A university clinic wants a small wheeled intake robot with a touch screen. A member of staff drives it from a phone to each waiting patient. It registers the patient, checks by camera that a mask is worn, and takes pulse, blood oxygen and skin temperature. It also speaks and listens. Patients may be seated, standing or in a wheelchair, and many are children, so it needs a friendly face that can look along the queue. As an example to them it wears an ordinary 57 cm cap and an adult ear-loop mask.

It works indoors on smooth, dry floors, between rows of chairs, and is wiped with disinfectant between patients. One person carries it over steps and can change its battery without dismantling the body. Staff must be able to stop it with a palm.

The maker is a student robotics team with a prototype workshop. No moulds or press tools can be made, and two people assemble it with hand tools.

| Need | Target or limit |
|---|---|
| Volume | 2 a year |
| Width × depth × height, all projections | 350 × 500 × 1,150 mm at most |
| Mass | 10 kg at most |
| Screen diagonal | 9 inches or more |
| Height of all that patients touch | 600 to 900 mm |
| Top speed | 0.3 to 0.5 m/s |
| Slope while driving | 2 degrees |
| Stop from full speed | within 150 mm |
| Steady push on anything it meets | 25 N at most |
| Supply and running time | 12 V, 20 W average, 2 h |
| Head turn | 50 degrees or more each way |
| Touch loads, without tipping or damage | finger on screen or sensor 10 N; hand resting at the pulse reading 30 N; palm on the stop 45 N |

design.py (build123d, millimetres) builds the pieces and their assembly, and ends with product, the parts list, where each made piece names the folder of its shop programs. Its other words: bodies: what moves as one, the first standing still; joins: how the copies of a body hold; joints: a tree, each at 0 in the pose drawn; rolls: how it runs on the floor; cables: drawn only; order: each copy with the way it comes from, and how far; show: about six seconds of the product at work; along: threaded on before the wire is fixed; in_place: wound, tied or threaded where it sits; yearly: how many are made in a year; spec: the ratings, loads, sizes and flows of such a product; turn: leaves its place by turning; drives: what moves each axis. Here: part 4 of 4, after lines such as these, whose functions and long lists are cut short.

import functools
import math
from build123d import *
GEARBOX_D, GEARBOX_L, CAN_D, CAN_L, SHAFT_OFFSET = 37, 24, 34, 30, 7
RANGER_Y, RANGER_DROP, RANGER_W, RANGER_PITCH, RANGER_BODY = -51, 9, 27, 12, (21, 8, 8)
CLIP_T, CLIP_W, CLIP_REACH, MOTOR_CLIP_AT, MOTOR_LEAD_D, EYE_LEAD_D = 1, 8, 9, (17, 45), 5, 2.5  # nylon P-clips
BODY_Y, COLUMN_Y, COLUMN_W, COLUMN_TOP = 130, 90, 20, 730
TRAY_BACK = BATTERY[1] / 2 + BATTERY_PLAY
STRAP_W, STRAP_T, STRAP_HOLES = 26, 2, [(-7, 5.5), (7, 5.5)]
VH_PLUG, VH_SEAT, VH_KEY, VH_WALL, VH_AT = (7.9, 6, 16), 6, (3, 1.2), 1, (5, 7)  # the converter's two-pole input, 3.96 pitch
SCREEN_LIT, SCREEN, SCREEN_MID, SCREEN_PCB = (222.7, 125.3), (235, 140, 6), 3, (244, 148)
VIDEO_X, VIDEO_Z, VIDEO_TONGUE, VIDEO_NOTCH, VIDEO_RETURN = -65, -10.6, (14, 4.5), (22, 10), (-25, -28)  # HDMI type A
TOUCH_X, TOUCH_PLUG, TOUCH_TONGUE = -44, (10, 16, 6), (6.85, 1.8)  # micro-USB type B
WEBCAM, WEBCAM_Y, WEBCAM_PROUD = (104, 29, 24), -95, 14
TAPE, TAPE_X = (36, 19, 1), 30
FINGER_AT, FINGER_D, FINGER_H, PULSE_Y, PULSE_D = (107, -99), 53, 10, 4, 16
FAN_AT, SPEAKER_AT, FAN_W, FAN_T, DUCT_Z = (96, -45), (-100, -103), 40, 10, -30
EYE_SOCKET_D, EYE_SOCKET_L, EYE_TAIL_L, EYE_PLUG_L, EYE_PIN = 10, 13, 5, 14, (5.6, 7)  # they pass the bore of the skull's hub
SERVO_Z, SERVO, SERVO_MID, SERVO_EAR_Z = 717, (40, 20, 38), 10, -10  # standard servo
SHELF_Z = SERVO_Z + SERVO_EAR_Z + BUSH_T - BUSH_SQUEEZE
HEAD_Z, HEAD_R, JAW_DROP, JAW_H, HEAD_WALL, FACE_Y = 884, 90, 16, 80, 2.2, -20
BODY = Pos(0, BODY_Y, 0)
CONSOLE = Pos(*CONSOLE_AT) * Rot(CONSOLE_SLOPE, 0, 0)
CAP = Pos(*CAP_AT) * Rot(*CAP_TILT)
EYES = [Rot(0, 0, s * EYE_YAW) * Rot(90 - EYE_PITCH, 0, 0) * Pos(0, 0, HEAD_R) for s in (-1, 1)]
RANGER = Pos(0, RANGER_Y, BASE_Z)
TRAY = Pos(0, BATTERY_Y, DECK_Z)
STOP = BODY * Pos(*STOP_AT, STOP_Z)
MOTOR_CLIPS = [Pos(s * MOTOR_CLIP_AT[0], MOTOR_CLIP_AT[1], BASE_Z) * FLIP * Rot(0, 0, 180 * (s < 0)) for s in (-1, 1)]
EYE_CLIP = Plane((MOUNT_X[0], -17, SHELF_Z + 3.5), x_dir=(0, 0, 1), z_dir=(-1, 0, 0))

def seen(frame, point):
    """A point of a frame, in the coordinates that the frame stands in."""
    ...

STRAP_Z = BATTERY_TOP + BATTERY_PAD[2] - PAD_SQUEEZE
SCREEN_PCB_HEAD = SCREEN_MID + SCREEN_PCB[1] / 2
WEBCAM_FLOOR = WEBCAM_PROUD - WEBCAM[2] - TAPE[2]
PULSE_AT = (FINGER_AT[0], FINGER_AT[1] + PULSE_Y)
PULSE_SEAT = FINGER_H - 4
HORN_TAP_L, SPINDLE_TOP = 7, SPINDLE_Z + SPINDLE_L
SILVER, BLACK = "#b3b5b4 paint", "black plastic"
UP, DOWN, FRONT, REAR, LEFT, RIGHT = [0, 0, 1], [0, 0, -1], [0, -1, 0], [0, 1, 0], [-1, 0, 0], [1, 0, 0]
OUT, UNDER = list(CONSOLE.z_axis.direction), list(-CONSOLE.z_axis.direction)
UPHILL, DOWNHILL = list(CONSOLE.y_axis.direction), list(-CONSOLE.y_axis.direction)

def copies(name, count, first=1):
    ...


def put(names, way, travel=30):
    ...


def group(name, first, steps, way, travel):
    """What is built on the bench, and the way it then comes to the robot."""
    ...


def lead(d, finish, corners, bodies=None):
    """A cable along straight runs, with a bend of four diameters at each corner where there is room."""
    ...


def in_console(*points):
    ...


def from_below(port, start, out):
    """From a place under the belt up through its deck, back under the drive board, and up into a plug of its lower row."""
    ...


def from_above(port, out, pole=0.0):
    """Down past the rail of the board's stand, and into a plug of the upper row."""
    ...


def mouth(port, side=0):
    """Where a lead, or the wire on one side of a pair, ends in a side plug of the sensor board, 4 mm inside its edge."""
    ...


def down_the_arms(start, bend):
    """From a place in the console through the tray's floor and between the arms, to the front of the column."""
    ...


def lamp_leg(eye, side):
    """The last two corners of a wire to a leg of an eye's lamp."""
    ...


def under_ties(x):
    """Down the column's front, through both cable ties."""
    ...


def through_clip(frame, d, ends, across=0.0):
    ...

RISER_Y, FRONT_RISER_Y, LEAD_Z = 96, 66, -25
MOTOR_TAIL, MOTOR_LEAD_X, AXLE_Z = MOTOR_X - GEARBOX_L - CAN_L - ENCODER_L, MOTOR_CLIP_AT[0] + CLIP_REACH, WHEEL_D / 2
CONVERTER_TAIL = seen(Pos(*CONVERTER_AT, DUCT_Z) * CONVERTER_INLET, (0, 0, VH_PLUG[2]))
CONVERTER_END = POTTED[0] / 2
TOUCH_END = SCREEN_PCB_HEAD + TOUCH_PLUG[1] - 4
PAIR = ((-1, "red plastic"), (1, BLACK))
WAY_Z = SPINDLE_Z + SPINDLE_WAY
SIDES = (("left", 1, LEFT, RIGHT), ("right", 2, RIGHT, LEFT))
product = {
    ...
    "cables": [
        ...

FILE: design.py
        *[lead(MOTOR_LEAD_D, BLACK, [(s * MOTOR_TAIL, SHAFT_OFFSET, AXLE_Z), (s * MOTOR_LEAD_X, SHAFT_OFFSET, AXLE_Z), *through_clip(clip, MOTOR_LEAD_D, (10 * s, -10 * s)),
                                     (s * 42, 87, 46), (s * 42, 87, 170), *from_below(side, (s * 25, 88, 235), 34)])
          for side, s, clip in zip(("left", "right"), (-1, 1), MOTOR_CLIPS)],  # motors and encoders, six cores
        lead(3, "grey plastic", [seen(RANGER, (0, 2 + RANGER_BODY[1], -RANGER_DROP)), (0, -10, 51), (0, 35, 40), (-51, 85, 40), (-51, 85, 170),
                                 *from_below("ranger", (-48, RISER_Y, 230), 28)]),  # range sensor, three cores
        lead(4, "red plastic", [*down_the_arms(CONVERTER_TAIL, (VH_AT[0], -4)), (VH_AT[0], FRONT_RISER_Y, 600), *under_ties(7), (26, 76, 470),
                                *from_above("console", 36)]),  # 12 V up the column to the converter, two cores, with a keyed plug at each end
        lead(4, "red plastic", in_console((CONVERTER_END, 54, -20), (60, 54, -20), (96, 77, -20), (124, 77, -24), (124, 44, -30))),  # 5.1 V to the computer, two cores
        lead(3, "red plastic", in_console((-CONVERTER_END, 40, -20), (-40, 40, -20), (-40, -4, -20), mouth("supply"))),  # 5.1 V to the sensor board, two cores
        lead(3, "blue plastic", [*down_the_arms(mouth("serial"), (-4, mouth("serial")[1])), (-4, FRONT_RISER_Y, 600), *under_ties(-7), (-26, 76, 470),
                                 *from_above("serial", 28)]),  # serial, three cores
        *[lead(1.4, f"{colour} plastic", [(SERVO_MID - SERVO[0] / 2, BODY_Y + s, SERVO_Z - 34), (-30, BODY_Y + s, SERVO_Z - 34), (-30, BODY_Y + s, 590),
                                          *from_above("servo", 28 + s, 1.7 * s)])
          for s, colour in ((-1.5, "orange"), (0, "red"), (1.5, "brown"))],  # servo
        # The eyes' lead is threaded through spindle and grommet on the bench, before its contacts are pushed into the board's plug
        *[lead(1.2, finish, [*down_the_arms(mouth("eyes", s), (0.7 * s, mouth("eyes", s)[1]))[:2], (0.7 * s, 52, 684), (0.7 * s, 70, 690),
                             (0.7 * s, 70, SHELF_Z + 12.5 + 0.6 * s), *through_clip(BODY * EYE_CLIP.location, EYE_LEAD_D, (-43, 15), 0.6 * s),
                             (-40, 150, WAY_Z - 8 + s), (-34, 180, WAY_Z - 5 + s), (-6, 184, WAY_Z - 2 + s),
                             (0.7 * s, BODY_Y + 26, WAY_Z), (0.7 * s, BODY_Y, WAY_Z), (0.7 * s, BODY_Y, SPINDLE_TOP - EYE_TAIL_L)],
               ["frame"] * 10 + ["head"] * 3) for s, finish in PAIR],  # eyes, with a loop between clip and spindle
        # The lamps' own lead has 100 mm of slack, so that its plug hangs out under the jaw and is pushed home while the head is held above the spindle
        *[lead(1.2, finish, [(0.7 * s, BODY_Y, SPINDLE_TOP + EYE_SOCKET_L + EYE_PLUG_L), (0.7 * s, BODY_Y, HEAD_Z - 30), (10 * s, BODY_Y + 50, HEAD_Z - 10), (10 * s, BODY_Y + 30, HEAD_Z + 40),
                             *lamp_leg(eye, s)], ["head"] * 6) for (s, finish), eye in zip(PAIR, EYES)],
        lead(1.2, "white plastic", [*lamp_leg(EYES[0], 1)[::-1], *lamp_leg(EYES[1], -1)], ["head"] * 4),  # the lamps are in series
        lead(4, BLACK, in_console((VIDEO_X + 7.5, SCREEN_PCB_HEAD + 27, VIDEO_Z), (VIDEO_X + 18, SCREEN_PCB_HEAD + 27, VIDEO_Z), (VIDEO_RETURN[0], 102, VIDEO_RETURN[1]),
                                  (VIDEO_RETURN[0], 66, VIDEO_RETURN[1]), (106, 66, VIDEO_RETURN[1]), (106, 44, VIDEO_RETURN[1]))),  # video
        lead(3, BLACK, in_console((TOUCH_X, TOUCH_END, VIDEO_Z - TOUCH_PLUG[2] / 2), (TOUCH_X, TOUCH_END, -29), (TOUCH_X, 28, -29), (14, 28, -29), (26, 14, -27),
                                  (51.5, 14, -27))),  # touch and screen power
        # The three leads of the console's top have loops that let it be lifted 120 mm and stood on edge while they are plugged
        lead(3, BLACK, in_console((0, WEBCAM_Y, WEBCAM_FLOOR + TAPE[2]), (0, WEBCAM_Y, -27), (0, -130, -27), (48, -130, -27), (48, -60, -27), (16, -30, -27), (16, -4, -27),
                                  (51.5, -4, -27))),  # camera
        lead(2.5, "grey plastic", in_console(mouth("heat"), (-106, -60, LEAD_Z), (-70, -60, LEAD_Z), (-70, -122, LEAD_Z), (-45, -122, LEAD_Z), (-45, -66, -18), (-90, -66, -12),
                                             (-90, -83, -12))),  # thermometer, four cores
        lead(2.5, "green plastic", in_console(mouth("pulse"), (-92, -46, LEAD_Z), (-20, -54, -18), (66, -76, -18), (66, -122, -18), (PULSE_AT[0], -122, -18), (*PULSE_AT, -18),
                                              (*PULSE_AT, PULSE_SEAT))),  # pulse sensor, four cores
        lead(1.2, "grey plastic", in_console(mouth("computer"), (-95, 44, LEAD_Z), (-60, 38, -15), (30, -20, -15), (106, -22, -15), (106, -9.5, -15), (106, -9.5, -23))),  # signal ribbon, eight cores
        *[lead(1.2, finish, in_console(mouth("speaker", s), (mouth("speaker", s)[0], -55, LEAD_Z), *[(SPEAKER_AT[0] + 2 * s, y, LEAD_Z + 4) for y in (-72, -92)]))
          for s, finish in PAIR],  # speaker
        *[lead(1.2, finish, in_console(mouth("fan", -s), (-80 - 1.25 * s, -34 - s, LEAD_Z), (0, -42 - s, -22), (FAN_AT[0] - FAN_W / 2, FAN_AT[1] - s, -22)))
          for s, finish in PAIR],  # fan
    ],
    "order": [
        {"put": ["Base board-1"]},
        put(copies("Motor bracket", 2), DOWN, 50),
        put(copies("Bracket screw", 8), DOWN),
        *[step for _, k, out, inward in SIDES for step in (
            {"put": [f"Gearmotor-{k}", f"Gearmotor shaft-{k}"], "path": [[28 * inward[0], 0, 0], [0, 0, -60]]},
            put(copies("Motor screw", 4, 4 * k - 3), out),
            put(f"Wheel hub-{k}", out),
            put(f"Hub set screw-{k}", REAR),
            put([f"Wheel-{k}", f"Tyre-{k}"], out),
            put(f"Wheel screw-{k}", out),
            put([f"Caster plate-{k}", f"Caster fork-{k}", f"Caster roller-{k}"], DOWN))],
        put(copies("Caster screw", 8), DOWN, 70),
        *group("ranger", "Range holder-1", [put("Range sensor-1", REAR)], DOWN, 30),
        put(copies("Holder screw", 2), DOWN),
        put(copies("Motor lead clip", 2), DOWN),
        put(copies("Motor clip screw", 2), DOWN),
        *group("column", "Column-1", [put("Column dowel-1", DOWN), put(copies("Slot nut", 4), DOWN, 50), *[
            step for k, way in enumerate((FRONT, RIGHT, REAR, LEFT), 1) for step in (put(f"Column foot-{k}", way), put(f"Foot screw-{k}", way))]], UP, 30),
        put(copies("Foot bolt", 4), UP, 50),
        put(copies("Foot washer", 4), DOWN),
        put(copies("Foot nut", 4), DOWN),
        *group("tray", "Battery tray-1", [put(copies("Strap insert", 2), REAR)], UP, 30),
        put(copies("Tray screw", 4), UP, 60),
        *group("body", "Hip shell-1", [  # screwed together on the bench through the hip's open foot, and lowered over the column as one
            put(copies("Hip insert", 4), DOWN),
            put(copies("Hatch insert", 4), REAR, 60),
            *group("belt", "Belt-1", [put([*copies("Drive board insert", 4), "Battery socket-1"], REAR), put(copies("Battery socket screw", 2), REAR),
                                      put("Battery lead clip-1", UP), put("Battery clip screw-1", UP)], UP, 60),
            *group("chest", "Chest shell-1", [put(copies("Rib insert", 4), UP), put(copies("Belt insert", 4), DOWN),
                                              put(copies("Panel insert", 4) + copies("Board hatch insert", 4), REAR)], UP, 170),
            put(copies("Belt screw", 4), DOWN, 210)], UP, 700),
        put(copies("Hip washer", 4), DOWN),
        put(copies("Hip screw", 4), DOWN, 40),
        put("Drive board-1", REAR, 100),  # through its hatch
        put(copies("Drive board screw", 4), REAR, 100),
        {"put": copies("Cable tie", 2), "in_place": "tied"},
        *group("switches", "Switch panel-1", [put(["Start button-1", "Main switch-1", "Charge socket-1"], REAR, 50),
                                              put(["Start button nut-1", "Charge socket nut-1", "Charger-1"], FRONT, 50),
                                              put(copies("Charger screw", 2), REAR), put(copies("Charger nut", 2), FRONT)], REAR, 60),
        put(copies("Panel screw", 4), REAR),
        put(copies("Slot nut", 2, 5), UP, 110),
        *group("rib", "Chest rib-1", [put("Nape insert-1", REAR)], UP, 130),
        put(copies("Rib screw", 4), UP),
        put("Collar screw-1", LEFT),
        put("Collar screw-2", RIGHT),
        put(["Slot nut-7", "Slot nut-9", "Slot nut-11"], UP, 80),
        put(["Slot nut-8", "Slot nut-10"], UP, 40),
        *[step for side, k, out, _ in SIDES for step in (
            *group(f"{side} arm", f"{side.title()} console arm-1", [put(copies("Clinch nut", 2, 2 * k - 1), UNDER)], out, 40),
            put(copies("Arm screw", 2, 2 * k - 1), out))],
        *group("neck", "Neck mount-1", [
            put(copies("Neck insert", 4) + copies("Shoulder insert", 2), UP),
            put(copies("Nape insert", 2, 2), REAR),
            put("Stop button-1", UP, 60),
            put("Stop button nut-1", DOWN, 50),
            put("Eye lead clip-1", LEFT),
            put("Eye clip screw-1", LEFT),
            *group("bearings", "Neck-1", [
                *group("spindle", "Neck spindle-1", [
                    put(["Bearing outer ring-1", "Bearing inner ring-1"], UP, 65),  # pressed on by a sleeve on its inner ring; all the rest slides
                    put(["Inner spacer-1", "Bearing spacer-1"], UP, 60),
                    put(["Bearing outer ring-2", "Bearing inner ring-2"], UP, 40),
                    put("Servo horn-1", DOWN),
                    put(copies("Horn screw", 4), DOWN)], UP, 80),
                put("Snap ring-1", UP, 40)], UP, 50),
            put(copies("Neck screw", 4), UP, 70),
            put(["Stop screw-1", "Grommet-1"], REAR, 50),
            put(["Servo-1", "Servo output-1", *copies("Servo bush", 4), *copies("Servo eyelet", 4)], DOWN, 80),
            put("Spline screw-1", UP, 100),
            put(copies("Servo screw", 4), DOWN, 60),
            put(["Eye socket-1", "Eye plug-1"], UP)], REAR, 60),
        put("Column screw-1", UP, 40),
        put("Mount screw-1", REAR),
        put(copies("Button lead clip", 2), REAR, 60),
        put(copies("Button clip screw", 2), REAR, 60),
        put("Shoulder cover-1", UP, 200),
        put("Nape cover-1", REAR, 100),
        put(copies("Shoulder screw", 2), UP),
        put(copies("Nape screw", 3), REAR, 40),
        *group("console tray", "Console tray-1", [
            put(copies("Computer insert", 4), OUT),
            put(["Computer-1", "Sensor board-1", "Converter-1", "Fan-1", "Speaker-1"], OUT),
            put(copies("Converter screw", 2), OUT),
            put(copies("Computer screw", 4) + copies("Sensor board screw", 4) + copies("Fan screw", 4) + copies("Speaker screw", 4), OUT)], OUT, 40),
        put(copies("Console washer", 4), OUT),
        put(copies("Console bolt", 4), OUT, 40),
        put("Console cowl-1", DOWNHILL, 170),
        put(copies("Cowl screw", 4), OUT, 40),
        {"put": ["Converter plug-1"], "path": [[10 * v for v in DOWNHILL], [40 * v for v in OUT]]},
        *group("console top", "Console top-1", [
            put(copies("Closing insert", 6), UNDER),
            put(["Screen-1", "Screen glass-1", "Screen gasket-1"], UNDER),
            put(copies("Clamp pad", 4), UNDER),
            put([*copies("Screen clamp", 4), "Thermometer-1"], UNDER),
            put(copies("Clamp screw", 4) + copies("Thermometer screw", 2), UNDER),
            put(copies("Webcam tape", 2), OUT),
            put(["Webcam-1", "Webcam lens-1"], OUT),
            put(["Finger rest-1", "Screen strip-1"], OUT),
            put(copies("Finger rest screw", 2), UNDER),
            put("Pulse sensor-1", OUT)], OUT, 40),
        put(copies("Closing screw", 6), UNDER, 40),
        put(["Video plug-1", "Touch plug-1"], UPHILL, 15),
        *group("head", "Skull-1", [
            put("Ear-1", LEFT),
            put("Ear-2", RIGHT),
            *group("face", "Face shell-1", [put(copies("Face insert", 4), REAR), *[step for k, eye in enumerate(EYES, 1) for step in (
                put(f"Eye-{k}", list(eye.z_axis.direction)), put(f"Eye lamp-{k}", list(-eye.z_axis.direction)))]], FRONT, 30),
            put(copies("Face screw", 4), REAR, 100)], UP, 60),
        put("Head screw-1", REAR, 70),
        *group("battery", "Battery-1", [put("Flag receptacle-1", UP), *group("fused lead", "Flag receptacle-2", [put("Fuse holder-1", LEFT)], UP, 30)], REAR, 120),
        {"group": "strap", "steps": [{"put": ["Battery strap-1"]}, put("Battery pad-1", DOWN)]},
        {**put("@strap", REAR, 120), "turn": {"at": seen(TRAY, (0, -TRAY_BACK, STRAP_Z + STRAP_T)), "axis": RIGHT, "angle": 5}},  # hooked in, then swung down
        put(copies("Strap screw", 2), REAR, 50),
        put("Battery plug-1", REAR, 80),
        put(["Rear hatch-1", "Board hatch-1"], REAR, 60),
        put(copies("Hatch screw", 4) + copies("Board hatch screw", 4), REAR, 40),
        {"put": ["Mask-1", "Left ear loop-1", "Right ear loop-1"], "in_place": "tied"},  # its elastic loops are stretched over the ears
        put(["Cap-1", "Cap strap-1", "Cap button-1"], list(CAP.z_axis.direction), 90),
    ],
    "show": [
        {"move": {"roll": 250}, "seconds": 1.8},
        {"move": {"neck": -50}, "seconds": 0.9},
        {"move": {"neck": 50}, "seconds": 1.7},
        {"move": {"neck": 0}, "seconds": 0.9},
        {"light": True, "seconds": 0.7},
        {"move": {"roll": 0}, "seconds": 2},
    ],
    "spec": {
        "size": [300, None, 1010],
        "grams": 7000,
        "volts": 12,
        "watts": 20,
        "run_hours": 2,
        "loads": [{"on": "Console top-1", "newtons": 10, "way": UNDER, "at": seen(CONSOLE, (*FINGER_AT, 0))},  # a finger on the sensor,
                  {"on": "Finger rest-1", "newtons": 30, "way": DOWN, "at": seen(CONSOLE, (*FINGER_AT, FINGER_H))},  # the hand that rests there,
                  {"on": "Screen glass-1", "newtons": 10, "way": UNDER, "at": seen(CONSOLE, (0, SCREEN_LIT[1] / 2 - 5, 0))},  # a finger at the top of the screen,
                  {"on": "Stop button-1", "newtons": 45, "way": DOWN, "at": seen(STOP, (0, 0, 24))}],  # and a palm on the stop
    },
}
